**Product**
A self-climbing hydraulic pipe cutter. It fixes itself to a pipe, crawls once round it and parts it cold with a turning blade.

**Who needs it**
Pipeline contractors and tool-hire firms that repair water, gas and oil lines in open trenches, where a flame is not allowed and there is no mains power.

**Goals and targets**
- Pipes of 300 to 1200 mm outside diameter, in steel or ductile iron, with walls up to 25 mm.
- Once round the largest pipe in 75 minutes or less, at the lowest oil flow.
- No more than 400 mm of clear space round the pipe, hoses aside.
- At most 45 kg, so that two people can lift it. Anything made to length for one pipe size is not counted.

**Must work with**
- The customer's power pack: 30 to 45 L/min at 4 to 6 MPa, 12 MPa at most.
- Hoses with ISO 16028 size 10 quick couplings. Feed and return must not be interchangeable.

**Safety and duty**
- It holds its place anywhere round the pipe when the oil stops.
- It must not advance under power while the blade stands still.
- Meeting an obstacle must not break the drive, and work resumes once the obstacle is cleared.
- It can be moved round the pipe by hand tool, without oil.
- A hand coming down from above must not meet the teeth.
- Rain, mud, grit and chips are normal.

**Business**
- 200 a year.
- A middle-priced product: it must earn its keep in hire, but not at any cost.
- We are a machine builder with welding, sheet work, milling, grinding, turning, gear cutting, painting and assembly. Foundries, forges, moulders, platers and heat treaters supply us.

The designer's answer:

## What the pipe and the oil ask for

A 160 cm³ orbital motor turns at 178 to 266 rpm on 30 to 45 L/min, allowing about 5% leakage. At 6 MPa it gives 160 × 6 / 2π = 153 N m in theory, about 130 in practice. Geared down 1.66:1, that is 216 N m and 107 to 160 rpm at a 160 mm milling saw, or 2.7 kN at the teeth.

In the worst case the feed holds all of that force and also lifts the machine up the side of the pipe: 2.7 + 0.4 = 3.1 kN. On a 24-tooth sprocket of 48.6 mm pitch radius that is about 150 N m at the drive axle. At 12 MPa the motor doubles its torque, so the blade drive must bear a 433 N m stall.

## Staying on the pipe, and other main choices

| Question | Chosen | Rejected, and why |
|---|---|---|
| Hold and track | Two duplex 08B-2 chains, 138 to 362 links each | A split ring for 1200 mm, of 50 × 20 steel, weighs about 31 kg, and each pipe size needs its own |
| Feed | Taken from the spindle | A second motor could drive a stopped blade into the wall |
| Depth | Gearbox swings about the drive axle | A slide needs 71 mm of travel and a telescopic drive to the axle |
| Motor | Along the gearbox, with a bevel pair | Parallel to the spindle, it would reach about 236 mm from the middle, through the side plate and past the chain |

The chains lie still round the pipe, and the front sprockets pull the carriage along them. The 116 mm wheels are larger than the sprockets' 97 mm pitch circle. Fixed to their hubs they would skid by a fifth, so they slip on bronze bushes, against the drag of an O-ring that keeps grit out.

## Clearing a small pipe, reaching into a large one

The wheelbase is 233 mm, and the spindle lies 115 mm behind the axle. Raised 38°, the blade clears a 300 mm pipe by 14 mm. Level, it reaches 32 mm into a 1200 mm pipe, where the gearbox's belly clears the surface by under 2 mm. On a 300 mm pipe the belly touches at 29 mm of depth. A Tr14 × 3 screw sets the depth, and two M12 studs in arc slots clamp it.

## From motor to blade

A 17:22 bevel pair and a 21:27 spur pair drive the spindle. The cross shaft's needle bearing carries an estimated 9 kN against a rating of about 24 kN. Opposed tapered rollers, 32007 and 30205, carry the spindle.

Three 8 mm pins on a 40 mm circle drive the blade without help from friction. At a stall each bears 433 / 3 / 0.020 = 7.2 kN, or 143 MPa in shear.

## A feed that locks and also gives way

A worm on the spindle drives a 20-tooth wheel. A dog clutch joins that wheel to the feed shaft, whose own worm drives 26 teeth on the axle: 520:1 in all. The second worm's lead angle is 4.2°, below the 6.1° friction angle of its 20° flanks at a friction of 0.10, so it holds the carriage with the clutch out.

For 150 N m the axle wheel's teeth carry 150 / 0.0325 = 4.6 kN. That takes 4.6 kN × 17 mm × tan 10.3° = 14.2 N m on the feed shaft. Three disc springs press an 8° steel taper into a bronze cone with 1.75 kN, and at a friction of 0.10 it slips at 1.75 × 0.10 × (81.5 + 10) = 16 N m. A better-oiled worm then lets up to 240 N m, or 7.4 kN on the teeth, reach the bronze. I estimate its limit at 8.3 kN, so the setting must not exceed 17 N m.

With the clutch out, a 13 mm spanner on the feed shaft moves the cutter 304.8 / 26 = 11.7 mm a turn.

## Tightening the chains

Two Tr16 × 4 screws draw a sliding bar forward over 63 mm. A chain at 2 kN asks about 3.4 kN of its screw. At a friction of 0.10 the thread and collar have an effective arm of 2.4 mm, so the torque wrench is set to 8 N m. Bars and bushes are sized for 3 kN: an idler's bush then carries 6000 / (16 × 15) = 25 MPa.

## Making 200 a year

| Pieces | Material | Process, and what it asks |
|---|---|---|
| Side plates, 8 mm | 42CrMo4, yield 750 MPa | Laser; seats bored in one set-up; rounded window corners |
| Housing, lid | A356, the housing T6 | Sand casting, since a die would not pay; draft, 6 mm housing walls, machined faces |
| Drive shafts, clutch hub and sleeve, sliding bar, inner collar, depth anchor | 42CrMo4 | Turned and milled; bearing seats ground, worms induction-hardened |
| Bevel and spur gears | 16MnCr5 | Turned, cut, broached, case-hardened |
| Worm wheels, slip cone, made bushes, pull and thrust rings, depth nut | Phosphor bronze | Turned; worm wheel teeth hobbed |
| Other bars, screws, hubs, sprockets, round covers | C45 | Turned; plated or blackened |
| Gear cover, guard | S355 | Laser; guard band rolled and welded |
| Clutch lever | 6061-T6 | Milled |
| Label plates, gaskets | 5052-H32, card | Laser |

Motor, saw, bearings, seals, swivels, couplings, disc springs, keys and standard screws are bought.

## Hoses

There are no cables. Each port has a live swivel, so the hoses swing back clear of the pipe without opening a joint. One coupling is a plug and the other a socket, so they cannot be swapped.

## Building and servicing it

1. Fit the axle, cross shaft and spindle through the housing's side bores, while their gears are lowered in from the top. Peel the shims to set the end float.
2. Fit the slip clutch and feed shaft, and set the slip torque before the lid closes.
3. Bolt on the motor, lid, studs and depth screw.
4. Close the two plates round the gearbox, with the tie bar, fixed bar and sliding bar between them.
5. Add wheels, idlers, tension screws, guard and blade.

The blade stands outside the chains, so it is changed by undoing one nut. The price is a long overhang from the spindle's front bearing, and its stiffness against chatter is still to be worked out. With the gearbox raised, the spanner that holds the spindle goes in under the guard's rear end. The guard comes off before the front wheel behind it.

## Check against the brief

The model still lacks three things called for below: the feed shaft's brake, the rest of the guard and the tension screws' slipping heads.

- **Pipes of 300 to 1200 mm:** met, with 14 mm of blade clearance on the smallest.
- **25 mm walls:** met in reach, 29 mm at the worst size. Cutting full depth in one pass is to be tested, in steel and ductile iron, also at 4 MPa, where the blade has only 216 × 4 / 6 = 144 N m.
- **75 minutes:** met. 3770 mm at 63 mm/min takes 60 minutes.
- **400 mm of clear space:** met, about 350 mm to the couplings with the gearbox fully raised and the hoses swung back, or 380 mm with a coupling pointing straight out.
- **45 kg:** to be tested. The target weight is 36 kg, but my sum of the pieces comes nearer 41 kg, before the brake, the rest of the guard and the slipping heads are added, so the first one is to be weighed. Those three may add 4 kg at most, and their masses must be summed as they are drawn.
- **Oil supply and couplings:** met. 30 to 45 L/min turns the blade at 107 to 160 rpm, the motor is rated for 12 MPa, and the swivels and ISO 16028 size 10 couplings for 25 MPa.
- **Holding without oil:** missed in part. The worm locks at a friction of 0.10, but no longer below about 0.07, so with the clutch out, fresh oil and vibration decide it. Before release, the feed shaft needs a brake that holds the cutter without the worm's help whenever the clutch is out. With the clutch in, the load would have to turn the blade drive and the motor too, so the brake can stay off and the slip cone keeps its setting. The brake's size, and how the clutch lever puts it on, have still to be worked out.
- **No powered advance with the blade stopped:** met, since the spindle drives the feed.
- **Obstacles:** to be tested. By calculation the cone slips before the axle wheel's teeth are overloaded, but friction decides the margin, so the slip torque has to be measured cold, hot and after long standing. The springs keep the cone pressed, so it grips again once the obstacle is cleared.
- **Moving by hand:** met. Even 150 N m at the axle takes only 14.2 N m on the 13 mm spanner. The brake must let the spanner turn the shaft; the machine's weight asks at least 0.4 × 48.6 / 26 = 0.75 N m of it, and by estimate over half as much again on a 300 mm pipe, where the centre of mass lies far outside the chains.
- **Guarding from above:** missed in part. An 84° band would cover only about 123 mm of the 160 mm blade when the gearbox is level, and about 93 mm when it is fully raised, so the band runs through 218°. With the cutter on top of the pipe, it covers the whole blade at every tilt. At the pipe's side the blade's front or rear edge comes uppermost. Of the front edge, the band leaves at most 18 mm open above the pipe. Of the rear edge, about 26 mm lies open above a 1200 mm pipe when the gearbox is level, and 119 mm when it is fully raised. A fixed band long enough to cover that would run into large pipes. The gap at the front still lets a finger in. Before release, a rear part that follows the pipe at every tilt has to be worked out, and a way to close the front gap, to keep a hand from above off the teeth anywhere round the pipe.
- **Rain, mud, grit and chips:** shafts leaving the gearbox are sealed; to be tested. The chains, idler bushes and tension screws run open, and need covers or wipers if they clog.
- **Price:** not costed. Parts and hours have to be priced for 200 a year, and the hire firms asked what they would pay.

The side plates are the weak spot. I estimate that a window corner starts to yield at 3.1 kN in a chain, and a freshly oiled screw already gives 2.4 kN at 8 N m. Nothing but the torque wrench limits this. Since the plates also hold the cutter up under the pipe, before release each tension screw needs a head that slips at 8 N m when tightened, but not when loosened. Its ratchet and spring have still to be worked out and tried. At 2 kN the frame's flexing also tilts the upper idlers by about a degree, so chain wear needs watching: the plates must be stiffened round the stub axles, unless a wear trial shows that they can stay.

design.py (build123d, millimetres) builds the pieces and their assembly, and ends with product, the parts list, where each made piece names the folder of its shop programs. Its other words: bodies: what moves as one, the first standing still; joins: how the copies of a body hold; joints: a tree, each at 0 in the pose drawn; flexible: thin and springy; stops: copies that meet at the end of a range; loops: pins that close a linkage; couples: gears, screws, belts and cables; followers: pushed along until they touch; rolls: how it runs on the floor; springs: their two ends; order: each copy with the way it comes from, and how far; show: about six seconds of the product at work; along: threaded on before the wire is fixed; pushed: stays until it is moved on; digs: goes into the ground; yearly: how many are made in a year; spec: the ratings, loads, sizes and flows of such a product; drives: what moves each axis; tools: tool points with their payload. Part 1 of 3:

FILE: design.py
"""Self-climbing hydraulic pipe cutter, for pipes of 300 to 1200 mm."""

from dataclasses import dataclass
from math import acos, asin, atan2, cos, degrees, hypot, pi, radians, sin, sqrt, tan

from build123d import *


@dataclass
class Turned:
    """The sizes of a round piece about Z."""
    outside: list
    inside: list = None
    taps: tuple = ()  # in the ends: thread, z of the end, z where the thread ends
    threads: tuple = ()  # outside: thread, z of the end, z where the thread ends
    centres: tuple = ()  # the ends that have a centre hole
    keyseats: tuple = ()  # shaft diameter, middle, length, angle from +X
    splines: tuple = ()  # on a shaft: Splines, start, end


@dataclass
class Splines:
    """Six straight-sided splines. The major diameter is clear; a hub that must run true centres on the minor one, as in ISO 14."""
    minor: float
    major: float
    width: float
    centring: bool = True

    @property
    def tip_d(self):
        return self.major - SPLINE_TIP


@dataclass
class WormPair:
    """A single-start worm and its throated wheel. hand is -1 for a left-hand worm."""
    worm_d: float
    worm_l: float
    hand: int
    teeth: int
    face: float
    throat_r: float

    @property
    def tip_d(self):
        return self.worm_d + 2 * MODULE

    @property
    def necks(self):
        return (self.tip_d - 2 * WORM_CHAMFER,) * 2


def steps(z, *rows, edge=0.5, bore=False):
    """A profile of (radius, z, arc radius) from z on. Rows: (diameter, end) or (first diameter, last diameter, end[, arc radius]). Square edges are chamfered."""
    rows = [(r[0], r[0], r[1], 0) if len(r) == 2 else (*r, 0)[:4] for r in rows]
    way, points = -1 if bore else 1, []
    for k, (first, last, end, arc) in enumerate(rows):
        rise = way * (first - rows[k - 1][1]) / 2 if k else 9
        fall = way * (last - rows[k + 1][0]) / 2 if k + 1 < len(rows) else 9
        a, b = (edge if first == last and arc == 0 and step >= 2 * edge else 0 for step in (rise, fall))
        for p in ((first / 2 - way * a, z, 0), (first / 2, z + a, 0), (last / 2, end - b, arc or 0), (last / 2 - way * b, end, 0)):
            if not points or hypot(p[0] - points[-1][0], p[1] - points[-1][1]) > 1e-6:
                points.append(p)
        z = end
    return points


def square(d, end):
    """A row without chamfers."""
    return d, d, end, None


def thread_rows(d, start, end, first, last):
    """The rows of a coarse thread. Its ends run at 45 degrees to the diameters first and last, past its root, so that no feather edge is left."""
    return [(first, d, start + abs(d - first) / 2), (d, end - abs(d - last) / 2), (d, last, end)]


def bored(z, *rows, edge=0.5):
    return steps(z, *rows, edge=edge, bore=True)


def polar(radius, angle, about=(0, 0)):
    return about[0] + radius * cos(radians(angle)), about[1] + radius * sin(radians(angle))


def ring(radius, count, start=0, about=(0, 0)):
    return [polar(radius, start + 360 * k / count, about) for k in range(count)]


# ---- Fits and standards
SLIP, RUN, PRESS, HEAVY_PRESS = -0.03, -0.06, 0.05, 0.09  # added to a shaft's diameter
SEAT, LIGHT_SEAT = 0.02, 0.01  # ISO 286: m6 under tapered rollers, k5 under the cross shaft's bearings
PITCH = {3: 0.5, 4: 0.7, 5: 0.8, 6: 1, 8: 1.25, 10: 1.5, 12: 1.75, 16: 1.5, 20: 2.5, 22: 1}
KEYS = {20: (6, 6, 3.5), 25: (8, 7, 4), 28: (8, 7, 4)}  # DIN 6885: width, height, depth in the shaft
KEY_GAP = 0.3
NUT_PLAY = 0.15  # along a trapezoidal thread, ISO 2903 7H/7e
SPLINE_TEETH, SPLINE_PLAY, SPLINE_TIP = 6, 0.1, 0.3  # play across a tooth, and on the major diameter
SPLINE_RELIEF, SPLINE_GAP = 1.5, 0.08  # a groove on each side of a centring land: its width, and its least depth under the hub's bore
LEAD_IN, SEAL_LEAD_IN = 0.5, 1  # chamfers at the mouths of seats, and of bores that an O-ring enters
EDGE_BREAK = 0.4  # on the side plates' cut edges
CENTRE_D = 4  # 60 degree centre holes
CLEAR = {5: 5.5, 6: 6.6, 8: 9, 12: 12.5}
HEAD_ROOM = {5: (9.5, 5), 6: (12, 6.5)}  # counterbores: diameter, depth
GASKET, COPPER_T, LOCK_T = 0.5, 1.5, 1.8  # paper gaskets, DIN 7603 sealing rings, DIN 25201 lock washers
# Laminated steel shims are peeled to leave 0.05 of end float with the gaskets squeezed
CUP_SHIM, CROSS_SHIM, FEED_SHIM = (44, 51.8, 0.5), (40, 46.8, 0.8), (34, 39.8, 0.5)

# ---- Frame
WHEEL_R, WHEELBASE = 58, 233
FRONT, REAR = (0, WHEEL_R), (-WHEELBASE, WHEEL_R)
PLATE_IN, PLATE_T = 102, 8  # quenched and tempered plate, yield 750 MPa
PLATE_OUT = PLATE_IN + PLATE_T
TIE, STUB = (-45, 249), (-130, 237)
ANCHOR, ANCHOR_D, ANCHOR_WASHER = (-182, 108), 20, (10.5, 25, 4)
JOURNAL = 16
PIVOT_D, PIVOT_HOLE = 42, 47
REAR_D, REAR_BUSH_D, REAR_HOLE = 22, 28, 36
STUB_SCREWS, STUB_TURN = ring(15.5, 4), 57
REAR_SCREWS, REAR_TURN = ring(24.5, 3), 15
ARM_SLOPE, FIXED_BAR = 11, (209, 33.5)
SLIDER_AT, SLOT_ENDS, SLOT_W = -57, (-156, -37), 16.5  # along the arm, from the fixed bar
TILT, TILT_MOST = 25, 38
CLAMP, CLAMP_SLOT_W = (-146, 89), 13
# Outlines are corners: x, z, radius. The most loaded corners of the windows are rounded more fully
PLATE_TOP = [(-214, 18, 30), (-291, 31, 31), (-165, 212, 60), (-148, 256, 20), (-32, 262.5, 13), (26, 99, 8), (241, 55, 24), (232, 3.5, 24), (-27, 27, 33)]
HOSE_PLATE_ARCH = [(-62, 71, 30), (-112, 86, 90), (-178, 65, 40)]
BLADE_PLATE_ARCH = [(-60, 72, 20), (-47, 108, 45),
                    (-67, 153, 28), (-101, 165, 28),  # the crown, 2 mm over the raised spindle's nose
                    (-143, 114, 110), (-151, 73, 8), (-178, 65, 40)]
HOSE_PLATE_WINDOWS = [
    [(-106, 243.5, 3), (-70, 245, 5), (-70, 237, 4), (-106, 221, 4)],
    [(-81, 178, 3), (-58, 195, 120), (-31, 207, 4), (-11, 156, 3), (-35, 154, 60), (-57, 146, 3)],
    [(-53, 140, 9), (-30, 148, 40), (-3, 145, 7), (8, 104, 4), (-27, 100, 4)],
    [(-93, 169, 4), (-70, 137, 3), (-82, 122, 40), (-88, 103, 4), (-130, 127, 5), (-113, 151, 80)],
    [(-61, 129, 4), (-38, 103, 4), (-52, 82, 4), (-78, 92, 7), (-73, 112, 40)],
    [(-167, 136, 10), (-128, 111, 7), (-132, 98, 7), (-165, 90, 60), (-196, 76, 5), (-212, 113, 5)],
    [(-193, 135, 2), (-191, 151, 6), (-168, 174, 60), (-154, 202, 4), (-136, 210, 3), (-130, 200, 3), (-150, 187, 20), (-167, 154, 50)]]
BLADE_PLATE_WINDOWS = [
    [(-107, 247.5, 9), (-69, 247.5, 5), (-69, 238.5, 5), (-104, 224, 9)],
    [(-67, 193, 9), (-45, 203, 60), (-24, 208, 5), (-7, 164, 5), (-44, 148, 5)],
    [(-34, 138, 4), (-2, 149, 5), (12, 106, 4), (-27, 102, 4)],
    [(-202, 139, 4), (-151, 203, 6), (-138, 195, 6), (-166, 154, 60)]]
TIE_END, FIXED_END = 122, 123
TIE_BAR = Turned(
    steps(-TIE_END, (12, -PLATE_IN), (22, 4 - PLATE_IN), (14, PLATE_IN - 4), (22, PLATE_IN), (12, TIE_END), edge=1),
    threads=[(12, s * TIE_END, s * (PLATE_IN + 4)) for s in (-1, 1)], centres=(-TIE_END, TIE_END))

# ---- Wheels and sprockets, for chain ISO 606 08B-2
# Each chain lies still round the pipe. It rises under the rear sprocket, passes over the upper idler and round the tensioner's,
# and comes back to the pipe round the driven sprocket: 138 links on a 300 mm pipe, 362 on a 1200 mm one
# The wheels are larger than the sprockets' pitch circle, so they slip on their hubs. An O-ring keeps grit out of each,
# and drags with 5 N m, which holds the cutter on top of the pipe while the chains go on
CHAIN_PITCH, ROLLER_D, TOOTH_W, ROWS_W, TOOTH_EASE = 12.7, 8.51, 7, 21, 1.5
CHAIN_IN = 127.5
IDLER_TEETH, IDLER_D, DRIVE_TEETH, DRIVE_D = 15, 65.5, 24, 101.8
DISC_IN, DISC_T, HUB_D, HUB_L, WHEEL_BORE, RECESS = 111, 7, 38, 28, 20, 4
CUP_FLOOR = CHAIN_IN - DISC_IN - DISC_T
CUP_SCREWS, SINK_D = ring(27, 4, 45), 13.5
BUSH_D, BUSH_L, REAR_BUSH_L = 22, 15, 15
RIM_JOURNAL, RIM_BORE, HUB_LIP, RIM_FLOAT, RIM_GLAND = 70, 78, 1.5, 0.3, 1.3
JOURNAL_END, AXLE_END = CHAIN_IN + ROWS_W - RECESS + 0.2, DISC_IN + HUB_L - RECESS - 0.5
WASHER_T, END_TAP = 5.5, 12
WHEEL_KEYS = [(WHEEL_BORE, s * 122.5, 20, turn) for turn in (0, 180) for s in (-1, 1)]  # the rear axle has the first two only
AXLE_TAPS = [(6, s * AXLE_END, s * (AXLE_END - END_TAP)) for s in (-1, 1)]


def tooth_rows(z, tip, shroud):
    """Two rows of teeth, eased on both sides, and the groove between them."""
    def row(at):
        return [(tip - 11, tip, at + TOOTH_EASE), (tip, at + TOOTH_W - TOOTH_EASE), (tip, tip - 11, at + TOOTH_W)]
    return [*row(z), (shroud, z + ROWS_W - TOOTH_W), *row(z + ROWS_W - TOOTH_W)]


IDLER = Turned(steps(0, *tooth_rows(0, IDLER_D, 47)), bored(0, (BUSH_D, ROWS_W - RECESS), (33, ROWS_W)))
WHEEL_SPROCKET = Turned(steps(0, square(RIM_BORE, RIM_GLAND), square(83, CUP_FLOOR), *tooth_rows(CUP_FLOOR, DRIVE_D, 83)),
                        bored(0, (HUB_D, CUP_FLOOR), (72, CUP_FLOOR + ROWS_W)))
WHEEL_HUB = Turned(steps(0, (RIM_BORE - 0.5, HUB_LIP), (RIM_JOURNAL - 0.2, DISC_T), (HUB_D + RUN, HUB_L), edge=0.4),
                   bored(0, (WHEEL_BORE, HUB_L - RECESS), (33, HUB_L), edge=0.3))
RUNNING_WHEEL = Turned(steps(0, (2 * WHEEL_R, DISC_T - RIM_FLOAT)), bored(0, (RIM_BORE, DISC_T - RIM_FLOAT), edge=0.3))
WHEEL_BUSH_L = DISC_T - HUB_LIP - RIM_FLOAT
WHEEL_BUSH = Turned(steps(0, (RIM_BORE + HEAVY_PRESS, WHEEL_BUSH_L), edge=0.3), bored(0, (RIM_JOURNAL, WHEEL_BUSH_L), edge=0.3))
END_WASHER = Turned(steps(0, (31, RECESS), (13, WASHER_T), edge=0.4), bored(0, (CLEAR[6], WASHER_T), edge=0))
STUB_FLANGE = 13
STUB_AXLE = Turned(
    steps(-PLATE_T, (JOURNAL + SLIP, 0), (44, STUB_FLANGE), (20, JOURNAL_END - PLATE_OUT - BUSH_L - 0.4), (JOURNAL + RUN, JOURNAL_END - PLATE_OUT)),
    taps=[(6, JOURNAL_END - PLATE_OUT, JOURNAL_END - PLATE_OUT - END_TAP)])
REAR_FLANGE_T = 6
REAR_FLANGE = Turned(steps(-8, (REAR_HOLE, -REAR_FLANGE_T), (61, 0), (REAR_HOLE + SLIP, PLATE_T)), bored(-8, (REAR_BUSH_D, PLATE_T)))
REAR_AXLE = Turned(
    steps(-AXLE_END, (WHEEL_BORE + SLIP, -DISC_IN), (REAR_D + RUN, DISC_IN), (WHEEL_BORE + SLIP, AXLE_END), edge=0.3), taps=AXLE_TAPS, keyseats=WHEEL_KEYS[:2])
PIVOT_BUSH = Turned(steps(-1.3, (56, 0), (PIVOT_HOLE + HEAVY_PRESS, PLATE_T), edge=0.4), bored(-1.3, (PIVOT_D, PLATE_T), edge=0.4))

# ---- Tensioner
SCREW_Y, BOSS_FLATS, BAR_D, BALL_R = 76, 30, 24, 22
# A screw is wound out to tighten its chain, with a torque wrench set to 8 N m. That gives 2 kN in the chain, and 2.4 kN if the screw is freshly oiled
TENSION_D, TENSION_LEAD = 16, 4  # ISO 2904 Tr16x4
TENSION_THREAD, TENSION_HEX, TENSION_AF = (-104.5, 46), (65, 85), 27
COLLAR_L, COLLAR_BORE, COLLAR_PIN = 15, 11, (4, 22)  # a plain bore, so that the pin holes can be turned into line
TENSION_NECKS, TENSION_SINK = (COLLAR_BORE + RUN, 11.4), 17  # the screw's tail and thread relief, and the nut's countersinks
BALL_BLEND, SLIDING_D, BOSS_D, BOSS_BLEND = 3, 26, 42, 2


def ball_rows(y):
    """The fixed bar up to a ball at y, and the ball with its blends."""
    foot, share = sqrt((BALL_R + BALL_BLEND) ** 2 - (BAR_D / 2 + BALL_BLEND) ** 2), BALL_R / (BALL_R + BALL_BLEND)
    neck, half = share * (BAR_D + 2 * BALL_BLEND), share * foot
    return [(BAR_D, y - foot), (BAR_D, neck, y - half, -BALL_BLEND), (neck, neck, y + half, BALL_R), (neck, BAR_D, y + foot, -BALL_BLEND)]


def boss_rows(y):
    """The sliding bar up to a boss at y, and the boss with its bevels and blends."""
    neck = SLIDING_D + 2 * BOSS_BLEND
    return [(SLIDING_D, y - 18 - BOSS_BLEND), (SLIDING_D, neck, y - 18, -BOSS_BLEND), (neck, BOSS_D, y - 12), (BOSS_D, y + 12), (BOSS_D, neck, y + 18),
            (neck, SLIDING_D, y + 18 + BOSS_BLEND, -BOSS_BLEND)]


FIXED = Turned(
    steps(-FIXED_END, (12, -PLATE_IN), *ball_rows(-SCREW_Y), *ball_rows(SCREW_Y), (BAR_D, PLATE_IN), (12, FIXED_END), edge=1),
    threads=[(12, s * FIXED_END, s * (PLATE_IN + 4)) for s in (-1, 1)], centres=(-FIXED_END, FIXED_END))
TONGUE, TONGUE_Y = (24, 16.1), (PLATE_IN - 0.3, CHAIN_IN - 0.2)  # the bar's ends in the slots
SLIDING = Turned(
    steps(-JOURNAL_END, (JOURNAL + RUN, -TONGUE_Y[1]), *boss_rows(-SCREW_Y), *boss_rows(SCREW_Y), (SLIDING_D, TONGUE_Y[1]), (JOURNAL + RUN, JOURNAL_END)),
    taps=[(6, s * JOURNAL_END, s * (JOURNAL_END - END_TAP)) for s in (-1, 1)])
TAIL = TENSION_THREAD[0] + LEAD_IN - COLLAR_L  # the collar's lead-in stops on the thread's chamfer
HEAD_WASHER_T, HEAD_WASHER_BORE = 5, 17  # pressed on a seat under the head
TENSION_SCREW = Turned(
    steps(TAIL, (TENSION_NECKS[0], TENSION_THREAD[0]), *thread_rows(TENSION_D, *TENSION_THREAD, *TENSION_NECKS),
          (TENSION_NECKS[1], TENSION_THREAD[1] + 5),  # thread relief
          (TENSION_D, TENSION_HEX[0] - HEAD_WASHER_T - 1), (TENSION_D, HEAD_WASHER_BORE + PRESS, TENSION_HEX[0] - HEAD_WASHER_T),
          (HEAD_WASHER_BORE + PRESS, TENSION_HEX[0]), (31, TENSION_HEX[1] - 2), (31, TENSION_AF - 1, TENSION_HEX[1]), edge=1),
    centres=(TAIL,))
NUT_SEAT, NUT_RIM = 22, (25, 2)  # the thread is cut in a bush
TENSION_NUT = Turned(steps(-BOSS_FLATS / 2, (NUT_SEAT + PRESS, BOSS_FLATS / 2 - NUT_RIM[1]), (NUT_RIM[0] - 0.1, BOSS_FLATS / 2), edge=0.3),
                     bored(-BOSS_FLATS / 2, *thread_rows(TENSION_D - TENSION_LEAD, -BOSS_FLATS / 2, BOSS_FLATS / 2, TENSION_SINK, TENSION_SINK)))
HEAD_WASHER = Turned(steps(0, (40.5, 40.5, HEAD_WASHER_T, 3.2)), bored(0, (HEAD_WASHER_BORE, HEAD_WASHER_T)))
PULL_COLLAR = Turned(steps(0, (24, COLLAR_L), edge=0.8), bored(0, (COLLAR_BORE, COLLAR_L)))
PULL_SEAT, PULL_SINK = (25, 17), 13  # a collar sinks into the sliding bar, and turns there on a bronze ring
# A pin under each screw meets the nut when the screw is slack, which keeps the collar off the gearbox at every tilt
SCREW_IN, STOP_PIN, STOP_DEPTH = 10, (4, 12), 9
STOP_Z = BOSS_FLATS / 2 + SCREW_IN + STOP_PIN[0] / 2
PULL_RING = Turned(steps(PULL_SINK, (PULL_SEAT[0] + PRESS, PULL_SEAT[1]), edge=0.3), bored(PULL_SINK, (TENSION_D + 0.6, PULL_SEAT[1]), edge=0.3))

# ---- Gearbox. Its own frame: the origin on the drive axle, X forward along the lid, Z out of the lid
SPINDLE_X, MOTOR_Y, MOTOR_Z, FEED_Y, FEED_Z = -115, 5, 60, 50, 50
SPINDLE_AT, CROSS_AT = (SPINDLE_X, 0), (SPINDLE_X, MOTOR_Z)
CASE_Y, CASE_W, CASE_TOP, CORNER_R = 9, 162, 104, 20
END_R, CROWN_R = 43.5, 46  # the ends and the belly are crowned, which gives the draft
WALL, RIM_W, RIM_H = 6, 11, 10
FACE_Y, FRONT_X, MOTOR_X = 92, 49, -187
BOSS_R, CROSS_BOSS_R, BLEND_R = 43.5, 38, 3
NECK, NECK_R, PILOT_D = 84, 5, 70
MOTOR_SCREWS = [(a * 33, b * 33) for a in (-1, 1) for b in (-1, 1)]
NUT_AT, DEPTH_Y, EAR_Y, EAR_R, SWIVEL_D, SWIVEL_DEPTH = (-185, 82), -65, -53, 17, 20, 17
KEEPER_Y, FILLER_R, FILLER_L = EAR_Y + 7, 13, 10
COVER_SCREWS, FRONT_SCREWS = ring(32, 4, 45), ring(25, 4)
GEAR_COVER_SCREWS = [polar(36.5, a) for a in (35, 145, 235, 305)] + [polar(29, a, (0, MOTOR_Z)) for a in (10, 90, 170)]  # about the spindle
WEB_Y, WEB_BOSS, PILLAR_X = (-48.5, -33.5), (46, -27.5), (-62, -44)  # inner bearing walls
# The web takes the needle bearing's load. It runs from the rear wall round the spur pinion to the blade-side wall, up to the rim, and arches over the spindle
WEB_X, WEB_FOOT, WEB_ARCH, WEB_BLEND = (-65, -57), 12, 75, 6
# The pillar takes the travel worm's thrust, which is greatest when the cone slips. It runs from the floor to the rim, and two ribs brace it along the side wall
PILLAR_R, PILLAR_FOOT, PILLAR_BLEND, RIB_T = 28, 16, 6, 7
RIBS = [(72, (-45, 42), (30, 66)), (15, (-61, 30), (-104, 80))]  # the underside's z, and (x, y) of each end of the free edge
BEARINGS = {"30205": (25, 52, 16.25, 15, 13), "32007": (35, 62, 18, 18, 14), "30203": (17, 40, 13.25, 12, 11)}  # ISO 355: bore, outside, width, cone, cup
SIDE_BORE, SPINDLE_BORE, FEED_BORE = (BEARINGS[b][1] for b in ("30205", "32007", "30203"))
CROSS_BORE, CROSS_BEARING_W, CROSS_SEAT, NEEDLE_BORE, NEEDLE_W, NEEDLE_Y = 47, 14, 14.5, 38, 20, -49.5
CROSS_ROLLERS = 34  # the pitch circle of the NUP 204 E
NEEDLE_SEAT = NEEDLE_BORE - 0.03  # the tight end of ISO 286 N7, which holds in warm aluminium; the bearing's C3 clearance allows for it
SIDE_CUP_Y, SPINDLE_CUP_Y, FEED_CUP_X = 88, -90, 39
SPINDLE_CAGE, FEED_CAGE = (54, 4), (34, 2)  # room for the cage behind a cup: diameter, depth
SIDE_CONE_Y, SPINDLE_CONE_Y = SIDE_CUP_Y - BEARINGS["30205"][2], SPINDLE_CUP_Y + BEARINGS["32007"][2]
FEED_CONE_X, INNER_CUP_X = FEED_CUP_X - BEARINGS["30203"][2], PILLAR_X[1] - BEARINGS["30203"][2]
COVER_Y, COVER_X, COVER_T = FACE_Y + GASKET, FRONT_X + GASKET, 8
TAP_DEPTH = {5: 10.5, 6: 12, 8: 19, 12: 21}  # in the housing
SEAL_W = 7
SPIGOT_END = SIDE_CUP_Y + CUP_SHIM[2] - COVER_Y
AXLE_COVER = Turned(
    steps(SPIGOT_END, (SIDE_BORE + SLIP, 0), (76, COVER_T), (PIVOT_D - 0.15, PLATE_OUT - COVER_Y)),
    bored(SPIGOT_END, (CUP_SHIM[0], 0), (35, SEAL_W), (26, PLATE_OUT - COVER_Y)))
SPINDLE_COVER = Turned(steps(SPIGOT_END, (SIDE_BORE + SLIP, 0), (76, COVER_T)), bored(SPIGOT_END, square(CUP_SHIM[0], 2)))
FEED_SEAL, FRONT_SPIGOT = (15, 26), FEED_CUP_X + FEED_SHIM[2] - COVER_X
FRONT_SEAL = FRONT_SPIGOT + FEED_CAGE[1]
FRONT_COVER = Turned(steps(FRONT_SPIGOT, (FEED_BORE + SLIP, 0), (62, COVER_T), edge=0.8),
                     bored(FRONT_SPIGOT, square(FEED_CAGE[0], FRONT_SEAL), (FEED_SEAL[1], FRONT_SEAL + SEAL_W), (FEED_SEAL[0] + 0.6, COVER_T)))
CORD, GLAND_W, GLAND_DEPTH = 2, 2.8, 1.6  # the O-rings are squeezed by a fifth
GEAR_COVER_R, NOSE_D, NOSE_L = (42.5, 35), 58, 64.5
NOSE_BORE, NOSE_SCREWS, NOSE_TAP = 38, ring(24, 3, 90), 11
NOSE_BACK = -COVER_Y - SPINDLE_CUP_Y
NOSE_SEAL = NOSE_BACK + SPINDLE_CAGE[1]
NOSE = Turned(steps(NOSE_BACK, (SPINDLE_BORE + SLIP, 0), (NOSE_D + HEAVY_PRESS, COVER_T), (NOSE_D - 1, NOSE_L), edge=0.3),
              bored(NOSE_BACK, square(SPINDLE_CAGE[0], NOSE_SEAL), (47, NOSE_SEAL + SEAL_W), (NOSE_BORE, NOSE_L)))

# ---- Gears
PRESSURE, BACKLASH = 20, 0.12
BEVEL_M, BEVEL_TEETH, BEVEL_FACE, BEVEL_TRIM = 3.75, (17, 22), 18, 1
CONE_L = BEVEL_M * hypot(*BEVEL_TEETH) / 2
MODULE, SPUR_TEETH = 2.5, (21, 27)
WORM_LEAD, WORM_DEPTH, WORM_ROOT_W, WORM_CHAMFER = pi * MODULE, 2.25 * MODULE, 1.8, 6
FEED_PAIR = WormPair(worm_d=46, worm_l=36, hand=1, teeth=20, face=18, throat_r=21.2)
TRAVEL_PAIR = WormPair(worm_d=34, worm_l=40, hand=-1, teeth=26, face=24, throat_r=14.5)  # its lead angle is 4.2 degrees, so it locks itself at a friction of 0.10, but not below about 0.07
SPUR_Y, PINION_W, SPUR_W, SPUR_HUB = -71, 21, 20, 33
BEVEL_BACK_Y, BEVEL_DISH_Y, BEVEL_FRONT_Y, PINION_BACK, PINION_FRONT = -32, -26, -4, -66.3, -32.5
BEVEL_SPLINE, PINION_SPLINE, COLLAR_SPLINE = Splines(21, 25, 5), Splines(26, 30, 6), Splines(28, 32, 7)  # ISO 14
SPINDLE_SPLINE, CLUTCH_SPLINE = Splines(37, 42, 10), Splines(26, 32, 6, centring=False)
RACE_D = 25


def cone_angle(teeth):
    return asin(BEVEL_M * teeth / 2 / CONE_L)


def on_cone(teeth, along, height):
    """Diameter and z on a bevel gear whose apex is the origin; height above the pitch cone counts at the large end."""
    a, h = cone_angle(teeth), height * along / CONE_L
    return 2 * (along * sin(a) + h * cos(a)), h * sin(a) - along * cos(a)


def bevel_rim(teeth):
    """The back cone, the trimmed tips and the tip cone."""
    heel, tip, toe = on_cone(teeth, CONE_L, -1.6 * BEVEL_M), on_cone(teeth, CONE_L, BEVEL_M), on_cone(teeth, CONE_L - BEVEL_FACE, BEVEL_M)
    d = tip[0] - 2 * BEVEL_TRIM
    back, front = (tip[1] + (z - tip[1]) * 2 * BEVEL_TRIM / (tip[0] - at) for at, z in (heel, toe))
    return [heel, (heel[0], d, back), (d, front), (d, *toe)]


def worm_rows(pair, middle):
    """A worm's blank, chamfered past the thread's root at both ends."""
    return thread_rows(pair.tip_d, middle - pair.worm_l / 2, middle + pair.worm_l / 2, *pair.necks)


def throated_rim(pair):
    """A worm wheel's rim, hollowed round the worm."""
    radius, rise = pair.throat_r, 0.4 * MODULE
    d, half = 2 * (FEED_Z - radius + rise), sqrt(radius ** 2 - (radius - rise) ** 2)
    return [square(d, -half), (d, d, half, -radius), square(d, pair.face / 2)]


PINION_TOE = on_cone(BEVEL_TEETH[0], CONE_L - BEVEL_FACE, BEVEL_M)
BEVEL_PINION = Turned(steps(PINION_BACK, (44, -46), *bevel_rim(BEVEL_TEETH[0])),
                      bored(PINION_BACK, (25, PINION_FRONT), (32, PINION_FRONT + 2), (32, PINION_TOE[0] - 1, PINION_TOE[1])))
BEVEL_WHEEL = Turned(steps(BEVEL_BACK_Y - MOTOR_Y, *bevel_rim(BEVEL_TEETH[1]), (36, BEVEL_FRONT_Y - MOTOR_Y), edge=0.2),  # dished over the needle bearing's boss
                     bored(BEVEL_BACK_Y - MOTOR_Y, (WEB_BOSS[0] + 4, BEVEL_DISH_Y - MOTOR_Y), (BEVEL_SPLINE.minor, BEVEL_FRONT_Y - MOTOR_Y)))
SPUR_PINION = Turned(steps(0, (MODULE * (SPUR_TEETH[0] + 2), PINION_W), edge=0), bored(0, (PINION_SPLINE.minor, PINION_W), edge=0.3))
SPUR_WHEEL = Turned(steps(SPINDLE_CONE_Y - SPUR_Y, (47, 0), (MODULE * (SPUR_TEETH[1] + 2), SPUR_W), (52, SPUR_HUB), edge=0),
                    bored(SPINDLE_CONE_Y - SPUR_Y, (SPINDLE_SPLINE.minor, SPUR_HUB)))
RACE_END = SPUR_Y + PINION_W + NEEDLE_W
CROSS_SPACER = Turned(steps(0, (28.5, BEVEL_DISH_Y - RACE_END), edge=0.3), bored(0, (RACE_D + 0.1, BEVEL_DISH_Y - RACE_END), edge=0.3))
AXLE_HUB = 36
AXLE_WHEEL = Turned(steps(-AXLE_HUB / 2, (46, -TRAVEL_PAIR.face / 2), *throated_rim(TRAVEL_PAIR), (46, AXLE_HUB / 2)), bored(-AXLE_HUB / 2, (28, AXLE_HUB / 2)))
AXLE_SPACER = Turned(steps(0, (33, SIDE_CONE_Y - FEED_Y - AXLE_HUB / 2), edge=0.3), bored(0, (25.1, SIDE_CONE_Y - FEED_Y - AXLE_HUB / 2), edge=0.3))

# ---- Travel clutch
# The feed wheel turns free on the clutch hub, and the sleeve slides on the hub's splines. The dogs' draft lets them part under load.
# Disc springs press the hub's tapered tail into a bronze cone that is pinned to the feed shaft. The nut is set to slip at 16 N m, with 1.75 kN in the springs,
# which guards the axle wheel's teeth. The cone grips again once an obstacle is cleared, and the worm behind it holds the cutter meanwhile
DOG_W, DOG_H, DOG_GAP, DOG_DRAFT, DOG_FACE, CLUTCH_D = 10.5, 5, 12, 7, 16, 46
HUB_JOURNAL, HUB_BORE = 24, 16
CLIP_X, CLIP_D, CLIP_T = SPINDLE_X - FEED_PAIR.face / 2 - 0.1, 22.9, 1.2  # DIN 471
TAPER, TAPER_X = 8, (-135.5, -126.8)
CONE_X, CONE_FLOOR, CONE_D, CONE_PIN, CONE_PIN_X = (-146.5, -127), -137, 36, (5, 24), -142
CONE_NECK = (26, -133.5)  # it is lowered between two of the housing's bosses
THRUST_X, THRUST_T = PILLAR_X[1] - BEARINGS["30203"][3], 3.5
DISC_SPRING, DISC_SPRINGS, DISC_FITTED = (16.3, 31.5, 1.25), 3, 1.55  # DIN 2093 B 31.5, 2.15 high when free
STACK_X = THRUST_X - THRUST_T - DISC_SPRINGS * DISC_FITTED
SLIP_THREAD, SLIP_NUT_T, SLIP_AF = 22, 6, 32
HUB_SPLINE_X, HUB_THREAD = (SPINDLE_X + DOG_FACE + 0.1, -74), (-71.5, STACK_X - 1.65)  # the hub ends short of the free springs


def taper_d(x):
    return HUB_JOURNAL + RUN - 2 * (TAPER_X[1] - x) * tan(radians(TAPER))


FEED_WHEEL = Turned(steps(-FEED_PAIR.face / 2, *throated_rim(FEED_PAIR), (CLUTCH_D, DOG_FACE), edge=0), bored(-FEED_PAIR.face / 2, (HUB_JOURNAL, DOG_FACE), edge=0.3))
CLUTCH_HUB = Turned(
    steps(TAPER_X[0], (*map(taper_d, TAPER_X), TAPER_X[1]), square(HUB_JOURNAL + RUN, CLIP_X - CLIP_T - 0.1), (CLIP_D, CLIP_X),
          square(HUB_JOURNAL + RUN, HUB_SPLINE_X[0]), (CLUTCH_SPLINE.tip_d, HUB_SPLINE_X[1]), (SLIP_THREAD - 1.6, HUB_THREAD[0]), (SLIP_THREAD, HUB_THREAD[1])),
    bored(TAPER_X[0], square(HUB_BORE, HUB_THREAD[1])), threads=[(SLIP_THREAD, *HUB_THREAD[::-1])], splines=[(CLUTCH_SPLINE, *HUB_SPLINE_X)])
SLIP_CONE = Turned(steps(CONE_X[0], (CONE_PIN[1], CONE_FLOOR - 2), CONE_NECK, (CONE_D, CONE_X[1])),
                   bored(CONE_X[0], (HUB_BORE, CONE_FLOOR), (taper_d(CONE_FLOOR), taper_d(CONE_X[1]), CONE_X[1])))
SLIP_NUT = Turned(steps(0, (36, SLIP_NUT_T)), taps=[(SLIP_THREAD, SLIP_NUT_T, 0)])
THRUST_RING = Turned(steps(0, (23, THRUST_T), edge=0.2), bored(0, square(HUB_BORE, THRUST_T)))

# ---- Shafts
LONG_KEY = 32
DRIVE_AXLE = Turned(
    steps(-AXLE_END, (WHEEL_BORE + SLIP, -DISC_IN), (25 + SEAT, -SIDE_CONE_Y), (32, FEED_Y - AXLE_HUB / 2), (28 + SLIP, FEED_Y + AXLE_HUB / 2 - 0.5),
          (25 + SEAT, DISC_IN), (WHEEL_BORE + SLIP, AXLE_END)),
    taps=AXLE_TAPS, keyseats=[*WHEEL_KEYS, *((28, FEED_Y, LONG_KEY, turn) for turn in (0, 180))])
CROSS_Y, CROSS_END = CROSS_SEAT - CROSS_BEARING_W - FACE_Y, BEVEL_FRONT_Y - 0.5
BEVEL_SPLINE_Y = BEVEL_DISH_Y + 1
CROSS_SHAFT = Turned(  # it steps down from the pinion's splines to a full round k5 seat for the needle bearing's ring, and on to the bevel wheel's
    steps(CROSS_Y + 0.5, (20 + LIGHT_SEAT, CROSS_Y + CROSS_BEARING_W), (31, SPUR_Y - 4), (34, SPUR_Y), (24.5, SPUR_Y + 4),
          (PINION_SPLINE.tip_d, SPUR_Y + PINION_W - 0.5), (RACE_D + LIGHT_SEAT, RACE_END + 1), (RACE_D + LIGHT_SEAT, BEVEL_SPLINE.tip_d, RACE_END + 2),
          (BEVEL_SPLINE.tip_d, CROSS_END)),
    taps=[(6, CROSS_END, CROSS_END - END_TAP)], splines=[(PINION_SPLINE, SPUR_Y + 4, SPUR_Y + PINION_W - 0.5), (BEVEL_SPLINE, BEVEL_SPLINE_Y, CROSS_END)])
# The feed shaft ends in a hexagon outside the front cover: with the clutch out, a spanner on it moves the cutter 11.7 mm a turn
FEED_TAIL, HAND_AF, HAND_HEX = CONE_X[0] - 3.5, 13, (COVER_X + COVER_T + 0.5, 65)
FEED_SHAFT = Turned(  # the travel worm is cut on it, and passes through the front bearing's seat
    steps(FEED_TAIL, (HUB_BORE - 3, HUB_BORE - 1, CONE_X[0]), (HUB_BORE + RUN, THRUST_X + 0.5), (17 + SEAT, PILLAR_X[1]),
          (23, -TRAVEL_PAIR.worm_l / 2), *worm_rows(TRAVEL_PAIR, 0), (23, FEED_CONE_X), (17 + SEAT, FEED_CUP_X - 1.5),
          (FEED_SEAL[0], HAND_HEX[0] - 1), (FEED_SEAL[0], 14.6, HAND_HEX[0]), (14.6, HAND_HEX[1] - 0.8), (14.6, HAND_AF - 0.4, HAND_HEX[1]), edge=0.3),
    centres=(FEED_TAIL, HAND_HEX[1]))

# ---- Blade, on an arbor of 27 mm, and guard
# The inner collar is splined to the spindle and drives the blade by three pins, which bear a stall of 433 N m without help from friction.
# A 50 mm spanner on its flats holds the spindle while the nut is tightened to 150 N m
BLADE_D, BLADE_TEETH, BLADE_T, BLADE_RIM_T, KERF, BLADE_HUB_D, BLADE_Y, ARBOR_D = 160, 36, 3.5, 2.5, 4.5, 127, -173.5, 27
INNER_COLLAR_L, RING_L, OUTER_COLLAR_L, ARBOR_END = 28, 8, 14, -215
DRIVE_FLANGE, DRIVE_FLATS, DRIVE_PIN, DRIVE_PINS, RING_PLAY = (58, 7.5), 50, (8, 18), ring(20, 3), 0.2
ARBOR_AF, ARBOR_HEX = 30, (3, 15)
ARBOR_SPIGOT = 5  # it reaches into the collar, for a thread one diameter long
ARBOR_NUT_Y = BLADE_Y - BLADE_T - RING_L - OUTER_COLLAR_L
COLLAR_SPLINE_Y, SPINDLE_SPLINE_Y = (BLADE_Y + 1, BLADE_Y + INNER_COLLAR_L - 4), (SPINDLE_CONE_Y + 0.5, SPUR_Y + SPUR_HUB - 5)
SPINDLE = Turned(
    steps(ARBOR_END, (17, 20, ARBOR_END + 1.5), (20, ARBOR_NUT_Y + ARBOR_SPIGOT + 6), (ARBOR_D + SLIP, COLLAR_SPLINE_Y[0]),
          (COLLAR_SPLINE.tip_d, COLLAR_SPLINE_Y[1]), (26.6, BLADE_Y + INNER_COLLAR_L),
          (34.5, -104), (34.5, 35 + SEAT, -102), (35 + SEAT, SPINDLE_SPLINE_Y[0]), (SPINDLE_SPLINE.tip_d, SPINDLE_SPLINE_Y[1]), (35, SPUR_Y + SPUR_HUB),
          (47, SPUR_Y + SPUR_HUB + 4), (32, FEED_Y - FEED_PAIR.worm_l / 2), *worm_rows(FEED_PAIR, FEED_Y),
          (32, SIDE_CONE_Y), (25 + SEAT, SIDE_CUP_Y - 1)),
    threads=[(20, ARBOR_END, ARBOR_NUT_Y + ARBOR_SPIGOT + 2)], centres=(ARBOR_END, SIDE_CUP_Y - 1),
    splines=[(COLLAR_SPLINE, *COLLAR_SPLINE_Y), (SPINDLE_SPLINE, *SPINDLE_SPLINE_Y)])
INNER_COLLAR = Turned(steps(0, DRIVE_FLANGE, (NOSE_BORE - 1, INNER_COLLAR_L)), bored(0, (COLLAR_SPLINE.minor, INNER_COLLAR_L), edge=0.3))
BLADE_RING = Turned(steps(0, (51, RING_L)), bored(0, (ARBOR_D, RING_L)))
OUTER_COLLAR = Turned(steps(0, (51, 6), (51, 37, OUTER_COLLAR_L)), bored(0, (ARBOR_D, OUTER_COLLAR_L)))
ARBOR_NUT = Turned(steps(-ARBOR_SPIGOT, (ARBOR_D - 0.3, 0), (36, ARBOR_HEX[0]), (34.4, ARBOR_HEX[1] - 1.5), (34.4, ARBOR_AF - 1, ARBOR_HEX[1])),
                   taps=[(20, ARBOR_HEX[1], -ARBOR_SPIGOT)])
# On top of the pipe the band covers the whole blade at every tilt. Its front end stays inside the front wheel's circle, and so off every pipe
GUARD_R, GUARD_T, GUARD_W, GUARD_ARC, GUARD_MIDDLE, GUARD_PLATE_T = 92, 2.5, 37, 218, 84, 3
GUARD_PLATE_ARC, GUARD_HUB_R = (0, 172), 32
LABEL_T, RIVET_D, RIVET_L = 0.5, 2, 5
ARROW_W, ARROW_ARC, ARROW_Z, ARROW_RIVETS, ARROW_RIVET_D = 12, 40, 18, (-16.5, 16.5), 3

# ---- Lid and clutch lever
LID_T, LID_X = 12, SPINDLE_X / 2
LID_Z = CASE_TOP + GASKET
END_SCREWS = [(LID_X - 92, MOTOR_Y + 23), (LID_X + 92, CASE_Y)]  # the rear one stays blind beside the motor's bore
LID_SCREWS = END_SCREWS + [(x, CASE_Y + s * y) for s in (-1, 1) for x, y in (
    (31, 69), (LID_X, 71.5),
    (-135, 70))]  # clear of the clamp studs' holes
LID_DOWELS, DOWEL_D, DOWEL_DEPTH = [(LID_X - s * 42.5, CASE_Y + s * (CASE_W - RIM_W) / 2) for s in (-1, 1)], 4, 7
LEVER_AT, LEVER_L, LEVER_SWING = (-85.5, 34), 80, 12
CRANK_R = FEED_Y - LEVER_AT[1]
STROKE = 2 * CRANK_R * sin(radians(LEVER_SWING))
PAD_H, PAD_W, PAD_ARC, LEVER_BOSS_D, LUG_D, LUG_H = 4, 18, 17, 30, 7, 11
INDEX_D, INDEX_DEPTH, INDEX_SINK, LIFT = 6, 6, 0.8, 6
INDEX_HOLES = [polar(LEVER_L, s * LEVER_SWING, LEVER_AT) for s in (-1, 1)]
RATING_AT, RATING_SIZE = (-86, -21), (104, 70)
RATING_T = 0.8  # stiff enough to be tumbled
RATING_RIVETS = [(a * (RATING_SIZE[0] / 2 - 3), b * (RATING_SIZE[1] / 2 - 3)) for a in (-1, 1) for b in (-1, 1)]
LABEL_R, LABEL_W, LABEL_ARC = 101, 11, 9
LABEL_RIVETS = [polar(LABEL_R, s * LABEL_ARC) for s in (-1, 1)]
LID_RIVETS = [(at[0] + x, at[1] + y) for at, holes in ((RATING_AT, RATING_RIVETS), (LEVER_AT, LABEL_RIVETS)) for x, y in holes]
LEVER_Z = LID_T + PAD_H + 0.3  # above the lid's underside
LEVER_HUB, LEVER_EYE, LEVER_ARM, LEVER_BORE, LEVER_PIN = (24, 16), (20, 19), (18, 14, 4, 15), 14, (4, 8)
LEVER_FLUTE, FLUTE_DEPTH = ((20, 0), 5.5, (63, 0), 4.5), 1.5
LUG_ANGLE = LEVER_SWING + 2 * degrees(asin((LEVER_EYE[0] + LUG_D) / 4 / LEVER_L))  # the eye meets a lug with the plunger over its hole
GRIP_SCREW_Z, BARREL_L, KNOB_L, KNOB_PIN, STEM_D = 11, 39, 18.5, (2, 9), 5
CRANK_Z, CRANK_T, CRANK_BORE, CRANK_HUB_D, PIN_D, SHIFT_PIN_D, SHIFT_PIN_OUT = -30.5, 12, 12, 20, 3, 6, 5
O_RING_Z, LEVER_SEAT, LEVER_BUSH_Z = 8, 20, -16
LEVER_BUSH = Turned(steps(LEVER_BUSH_Z, (24, 0), (LEVER_SEAT + PRESS, LID_T + PAD_H)), bored(LEVER_BUSH_Z, (LEVER_BORE, LID_T + PAD_H), edge=SEAL_LEAD_IN))
LEVER_SHAFT = Turned(steps(CRANK_Z, (CRANK_BORE + SLIP, CRANK_Z + CRANK_T), (20, LEVER_BUSH_Z - 0.1), (LEVER_BORE + RUN, O_RING_Z - GLAND_W / 2),
                           (LEVER_BORE - 2 * GLAND_DEPTH, O_RING_Z + GLAND_W / 2), (LEVER_BORE + RUN, LEVER_Z + LEVER_HUB[1] - 1.5), edge=0.3))
SPRING_SEATS = (10, 33)
BARREL = Turned(steps(0, (LEVER_BORE + SLIP, GRIP_SCREW_Z - 1.6), (12, GRIP_SCREW_Z + 1.6),  # the set screw's groove
                      (LEVER_BORE + SLIP, LEVER_EYE[1]), (17, BARREL_L)), bored(0, (10, SPRING_SEATS[1]), (STEM_D + 0.2, BARREL_L), edge=0))

PLUNGER = Turned(steps(-4.5, (INDEX_D - 0.2, 0), (9.8, SPRING_SEATS[0]), (6.6, SPRING_SEATS[1] - LIFT), (STEM_D + RUN, BARREL_L + 13), edge=0.4))
KNOB = Turned(steps(0, (19, 4.5), (19, 19, 13.5, -6), (19, KNOB_L), edge=0.5), bored(0, (STEM_D, 14), edge=0))
SLEEVE_X, SLEEVE_L, GROOVE_W = SPINDLE_X + DOG_FACE + 0.5, 20, 6.2
GROOVE_Z = LEVER_AT[0] - STROKE / 2 - SLEEVE_X
SLEEVE = Turned(steps(-DOG_H, (CLUTCH_D, GROOVE_Z - GROOVE_W / 2), (37, GROOVE_Z + GROOVE_W / 2), (CLUTCH_D, SLEEVE_L), edge=0.8),
                bored(-DOG_H, (CLUTCH_SPLINE.major + 1, 0), (CLUTCH_SPLINE.minor, SLEEVE_L)))

# ---- Depth screw and clamps
DEPTH_D, DEPTH_LEAD = 14, 3  # ISO 2904 Tr14x3
SWIVEL_R, NUT_FLATS, ANCHOR_FLATS, ANCHOR_EYE = 17, 22, 20, (-10.5, 13.5)
DEPTH_THREAD, DEPTH_HEAD_L, DEPTH_AF, DEPTH_FLANGE, DEPTH_SPIGOT = (19, 171), 24, 19, 3, 10
DEPTH_NECKS, DEPTH_SINK = (10.4, DEPTH_SPIGOT + SLIP), 15  # the screw's thread relief and spigot, and the nut's countersinks
DEPTH_PIN = (4, 12)
DEPTH_TAIL = -ANCHOR_FLATS / 2 - 0.2 - COLLAR_L
DEPTH_SCREW = Turned(
    steps(DEPTH_TAIL, (COLLAR_BORE + RUN, ANCHOR_FLATS / 2), (20, DEPTH_THREAD[0] - 5),
          (DEPTH_NECKS[0], DEPTH_THREAD[0]), *thread_rows(DEPTH_D, *DEPTH_THREAD, *DEPTH_NECKS), (DEPTH_NECKS[1], DEPTH_THREAD[1] + DEPTH_HEAD_L)),
    centres=(DEPTH_THREAD[1] + DEPTH_HEAD_L,))
DEPTH_HEAD = Turned(steps(0, (23, DEPTH_FLANGE), (21.8, DEPTH_HEAD_L - 1.5), (21.8, DEPTH_AF - 1, DEPTH_HEAD_L)), bored(0, square(DEPTH_SPIGOT, DEPTH_HEAD_L)))
SWIVEL_HALF = EAR_Y - DEPTH_Y - 0.2
SWIVEL_END = 2 * sqrt(SWIVEL_R ** 2 - SWIVEL_HALF ** 2)
DEPTH_NUT = Turned(steps(-SWIVEL_HALF, (SWIVEL_END, SWIVEL_END, SWIVEL_HALF, SWIVEL_R), (SWIVEL_D + RUN, KEEPER_Y - DEPTH_Y - 2.2),
                         (SWIVEL_D - 3, KEEPER_Y - DEPTH_Y + 2.2), (SWIVEL_D + RUN, SWIVEL_HALF + SWIVEL_DEPTH - 1.5), edge=0.3))
ANCHOR_END = PLATE_OUT + DEPTH_Y + 0.1
DEPTH_ANCHOR = Turned(
    steps(ANCHOR_EYE[0], (2 * sqrt(SWIVEL_R ** 2 - ANCHOR_EYE[0] ** 2), 2 * SWIVEL_R, 0, SWIVEL_R), (2 * SWIVEL_R, PLATE_IN + DEPTH_Y - 0.1), (ANCHOR_D + RUN, ANCHOR_END)),
    taps=[(10, ANCHOR_END, ANCHOR_END - 15)])
STUD_END, STUD_COLLAR, STUD_SOCKET = 30, 22, (6, 5)
CLAMP_STUD = Turned(steps(-18, (12, -3.5), (9.4, 0), (STUD_COLLAR, PLATE_IN - FACE_Y), (12, STUD_END), edge=1),
                    bored(STUD_END - STUD_SOCKET[1] - 2, square(STUD_SOCKET[0], STUD_END)), threads=[(12, -18, -3.5), (12, STUD_END, 14)])

# ---- Orbital motor, behind its flange face, with G1/2 ports (ISO 228)
MOTOR_D, MOTOR_NECK_D, MOTOR_FLANGE, MOTOR_L = 85, 66, 14, 144
FLANGE_X = MOTOR_X - GASKET
PORTS, PORT_FACE, PORT_D, PORT_PITCH, PORT_DEPTH = [(-281, 66), (-249, 54)], 44, 20.955, 1.814, 14
BANJO_W, BANJO_L, BANJO_THREAD, OIL_WAY, BONDED_SEAL = 30, 32, 14, 10, (21.5, 28.6, 2)
# Each banjo is a live swivel: its stem is tightened once, on a bonded seal in the port, and its body turns on the stem's own seals under pressure.
# The couplings hang down for carrying, and follow the hoses in work; no joint is opened for it
BANJO_STEM, BANJO_FOOT, BANJO_FLOAT = 20, 4, 0.1
HOSE_ANGLES, HOSE_SWINGS = (25, 21), (58, 35)
BANJO_RANGES = [0, 210], [-68, HOSE_SWINGS[1]]  # until they meet each other or the housing


# ---- Sketches and features that several pieces share
def half_section(piece):
    """The half section of a turned piece, in the XZ plane."""
    def face(points):
        with BuildLine(Plane.XZ) as line:
            for (r0, z0, _), (r1, z1, arc) in zip(points, points[1:]):
                RadiusArc((r0, z0), (r1, z1), -arc) if arc else Line((r0, z0), (r1, z1))
            Polyline(points[-1][:2], (0, points[-1][1]), (0, points[0][1]), points[0][:2])
        return Face(line.wire())

    section, middle = face(piece.outside), (piece.outside[0][1] + piece.outside[-1][1]) / 2
    if piece.inside:
        section -= face(piece.inside)
    for d, start, end in piece.taps:
        core, past = (d - PITCH[d]) / 2, 2 * PITCH[d] * (1 if end > start else -1)
        section -= face([(d / 2, start, 0), (d / 2, end, 0), (core, end, 0), (core, end + past, 0)])
    for z in piece.centres:
        tip = z + CENTRE_D / 2 / tan(radians(30)) * (1 if z < middle else -1)
        section -= Face(Wire.make_polygon([(0, 0, z), (CENTRE_D / 2, 0, z), (0, 0, tip)]))
    return section


def face_of(edges):
    face = Face(Wire(edges))
    return face if face.normal_at().Z > 0 else -face


def rounded(corners):
    """A face through corners (x, y, radius)."""
    bends = []
    for k, (x, y, radius) in enumerate(corners):
        at = Vector(x, y)
        back, on = ((Vector(*corners[(k + s) % len(corners)][:2]) - at).normalized() for s in (-1, 1))
        half = acos(back.dot(on)) / 2
        bends.append((at + back * (radius / tan(half)), at + (back + on).normalized() * (radius / sin(half) - radius), at + on * (radius / tan(half))))
    edges = []
    for bend, after, corner in zip(bends, bends[1:] + bends[:1], corners):
        if corner[2]:
            edges.append(Edge.make_three_point_arc(*bend))
        edges.append(Edge.make_line(bend[2], after[0]))
    return face_of(edges)


def link(a, radius_a, b, radius_b):
    """Two circles and the tangents between them."""
    way = degrees(atan2(b[1] - a[1], b[0] - a[0]))
    side = degrees(acos((radius_a - radius_b) / hypot(b[0] - a[0], b[1] - a[1])))
    back, front = [polar(radius_a, way + t, a) for t in (side, 180, -side)], [polar(radius_b, way + t, b) for t in (-side, 0, side)]
    return face_of([Edge.make_three_point_arc(*back), Edge.make_line(back[2], front[0]), Edge.make_three_point_arc(*front), Edge.make_line(front[2], back[0])])


def across(at, y, way=1, turn=0):
    """A place at (x, z) and y, with its Z along way * Y and its X turned up by turn."""
    return Pos(at[0], y, at[1]) * Rot(0, -turn, 0) * Rot(-90 * way, 0, 0)


def along(x, at, way=1, turn=0):
    """A place at x and (y, z), with its Z along way * X."""
    return Pos(x, *at) * Rot(0, 90 * way, 0) * Rot(0, 0, turn)


def rod(place, d, length):
    return place * Solid.make_cylinder(d / 2, length)


def tapped(place, d, depth):
    """A tapped hole, and its drilled end, along the place's Z."""
    return [rod(place, d, depth), rod(place, d - PITCH[d], depth + 2 * PITCH[d])]


def lead_in(place, d, size=LEAD_IN):
    """The chamfer at the mouth of a bore that runs along the place's Z."""
    return place * Pos(0, 0, -0.2) * Solid.make_cone(d / 2 + size + 0.2, d / 2 - 0.2, size + 0.4)


def cross_hole(d, z):
    """A hole along X through a turned piece."""
    return rod(along(-50, (0, z)), d, 100)


def counterbores(points, top, d):
    return [hole for p in points for hole in (rod(Pos(*p, -1), CLEAR[d], top + 1), rod(Pos(*p, top - HEAD_ROOM[d][1]), *HEAD_ROOM[d]))]


def keyway_top(d):
    return d / 2 + KEYS[d][1] - KEYS[d][2] + KEY_GAP


def keyway(d):
    return Pos(0, -KEYS[d][0] / 2, -100) * Solid.make_box(keyway_top(d), KEYS[d][0], 200)


def key_place(seat):
    d, middle, _, turn = seat
    return Rot(0, 0, turn) * along(d / 2 - KEYS[d][2], (0, middle))


def keyseats(piece):
    return [key_place(seat) * make_key(seat[0], seat[2]) for seat in piece.keyseats]


def spline_floor(spline):
    """A corner of the flat floor of a shaft's groove at +X."""
    radius = spline.minor / 2 - SPLINE_GAP
    return polar(radius, 180 / SPLINE_TEETH - degrees(asin((spline.width - SPLINE_PLAY) / 2 / radius)))


def spline_grooves(spline, start, end):
    """What is milled out of a shaft. A round land stays in each groove for the hub's bore to centre on."""
    floor = spline_floor(spline)
    top = polar(5, 180 / SPLINE_TEETH, floor)
    with BuildSketch() as groove:
        Polygon((floor[0], -floor[1]), (top[0], -top[1]), top, floor, align=None)
        if spline.centring:
            add(disc(spline.minor + SLIP) & Face.make_rect(spline.major, 2 * (floor[1] - SPLINE_RELIEF)), mode=Mode.SUBTRACT)
    with BuildPart() as part:
        with BuildSketch(Plane.XY.offset(start)), PolarLocations(0, SPLINE_TEETH):
            add(groove.sketch)
        extrude(amount=end - start)
    return part.part


def spline_run_outs(spline, start):
    """The sloping ends of grooves that stop in the solid shaft, under z = start."""
    (floor, half), rise = spline_floor(spline), 4
    with BuildPart() as part:
        for x, spread in ((floor, 0), (floor + rise, rise * tan(pi / SPLINE_TEETH))):
            with BuildSketch(Plane.YZ.offset(x)), Locations((0, start)):
                Rectangle(2 * (half + spread), SPLINE_RELIEF + spread, align=(Align.CENTER, Align.MAX))
        loft(ruled=True)
    return [Rot(0, 0, 360 * k / SPLINE_TEETH) * part.part for k in range(SPLINE_TEETH)]


def splineways(spline):
    """What is broached out of a hub. One of the hub's teeth stays at +X."""
    with BuildPart() as part:
        with BuildSketch():
            with PolarLocations(spline.major / 2, SPLINE_TEETH, 180 / SPLINE_TEETH):
                Rectangle(spline.major / 3, spline.width)
            Circle(spline.major / 2, mode=Mode.INTERSECT)
        extrude(amount=100, both=True)
    return part.part


def dog(width, start):
    """A bar along Y that widens by the dogs' draft from z = start up."""
    half = width / 2 + DOG_H * tan(radians(DOG_DRAFT))
    with BuildPart() as part:
        with BuildSketch(Plane.XZ):
            Polygon((-width / 2, start), (width / 2, start), (half, start + DOG_H), (-half, start + DOG_H), align=None)
        extrude(amount=CLUTCH_D, both=True)
    return part.part


def flats(apart, start, end):
    """What is milled off for two flats square to X."""
    return [Pos(x, -30, start) * Solid.make_box(20, 60, end - start) for x in (apart / 2, -apart / 2 - 20)]


def hexagon_waste(af, start, end):
    with BuildPart() as part:
        with BuildSketch(Plane.XY.offset(start)):
            Circle(af)
            RegularPolygon(af / 2, 6, major_radius=False, rotation=30, mode=Mode.SUBTRACT)
        extrude(amount=end - start)
    return part.part


def trapezoid(lead):
    """Depth, root width and angle of an ISO 2904 thread groove."""
    return lead / 2 + 0.25, round(0.366 * lead - 0.134, 1), 30


def threaded(blank, d, lead, form, start, end, left=False, necks=None):
    """The blank with a coarse thread from start to end, chamfered there to the necks' diameters. The middle of its groove passes +X at z = 0."""
    depth, root, angle = form
    top = root / 2 + (depth + 0.2) * tan(radians(angle / 2))
    section = Face(Wire.make_polygon([(d / 2 - depth, 0, -root / 2), (d / 2 + 0.2, 0, -top), (d / 2 + 0.2, 0, top), (d / 2 - depth, 0, root / 2)]))
    groove = Solid.sweep(section, Edge.make_helix(lead, lead, d / 2, lefthand=left), is_frenet=True)

    def stretch(length, rim=None):
        piece = rod(Pos(0, 0, start) * Rot(0, 0, 45), d, length)
        if necks and rim is not None:
            piece = piece.chamfer((d - necks[rim]) / 2, None, piece.edges().group_by(Axis.Z)[rim])
        for k in range(int((start - top) // lead), int((start + length + top) // lead) + 1):
            piece -= Pos(0, 0, k * lead) * groove
        return piece

    count = int((end - start) // lead) - 1
    first, turn, last = stretch(lead, 0), stretch(lead), stretch(end - start - count * lead, -1)
    ends = (blank - rod(Pos(0, 0, start), 2 * d, end - start)).solids()
    return first.fuse(*(Pos(0, 0, k * lead) * turn for k in range(1, count)), Pos(0, 0, count * lead) * last, *ends, glue=True)


def nut_form(lead):
    depth, root, angle = trapezoid(lead)
    return depth, root + NUT_PLAY, angle


def nut_thread(d, lead, length):
    """The room in an ISO 2904 nut. The middle of the nut's ridge passes +X at z = 0."""
    depth, root, angle = nut_form(lead)
    ridge, end = lead - root - 2 * depth * tan(radians(angle / 2)), length / 2 + 0.7
    return threaded(rod(Pos(0, 0, -end), d + 0.5, 2 * end), d + 0.5, lead, (depth, ridge, angle), -end, end)


def nut_mouths(core, sink, length):
    """The countersinks at both ends of a nut's thread."""
    return [lead_in(up(-s * length / 2, s), core, (sink - core) / 2) for s in (-1, 1)]


def half_tooth(module, teeth, radius):
    """Half the angle, in radians, that an involute tooth takes at a radius."""
    base = module * teeth / 2 * cos(radians(PRESSURE))
    roll = acos(min(base / radius, 1))
    return (pi / 2 - BACKLASH / module) / teeth + tan(radians(PRESSURE)) - radians(PRESSURE) - tan(roll) + roll


def gear_face(teeth):
    root, base, tip = MODULE * (teeth / 2 - 1.25), MODULE * teeth / 2 * cos(radians(PRESSURE)), MODULE * (teeth / 2 + 1)
    radii = [root] + [base + (tip - base) * f for f in (0, 0.08, 0.25, 0.6, 1)]
    flank, step, edges = [(r, degrees(half_tooth(MODULE, teeth, r))) for r in radii], 360 / teeth, []
    for k in range(teeth):
        up, down = ([polar(r, k * step + s * a) for r, a in flank[::-s]] for s in (-1, 1))
        edges += [Edge.make_line(*up[:2]), Edge.make_spline(up[1:]), Edge.make_three_point_arc(up[-1], polar(tip, k * step), down[0]),
                  Edge.make_spline(down[:-1]), Edge.make_line(*down[-2:]),
                  Edge.make_three_point_arc(*(polar(root, k * step + a) for a in (flank[0][1], step / 2, step - flank[0][1])))]
    return face_of(edges)


def spur_gear(blank, teeth, width, spline):
    """A splined blank with involute teeth from z = 0 to width. A tooth stands at +X."""
    with BuildPart() as part:
        revolve(half_section(blank), Axis.Z)
        rim = disc(MODULE * (teeth - 3))
        extrude(disc(2 * MODULE * teeth) - rim, width, mode=Mode.SUBTRACT)
        add(splineways(spline), mode=Mode.SUBTRACT)
        extrude(Face(gear_face(teeth).outer_wire(), [rim.outer_wire()]), width, dir=(0, 0, 1))
    return part.part
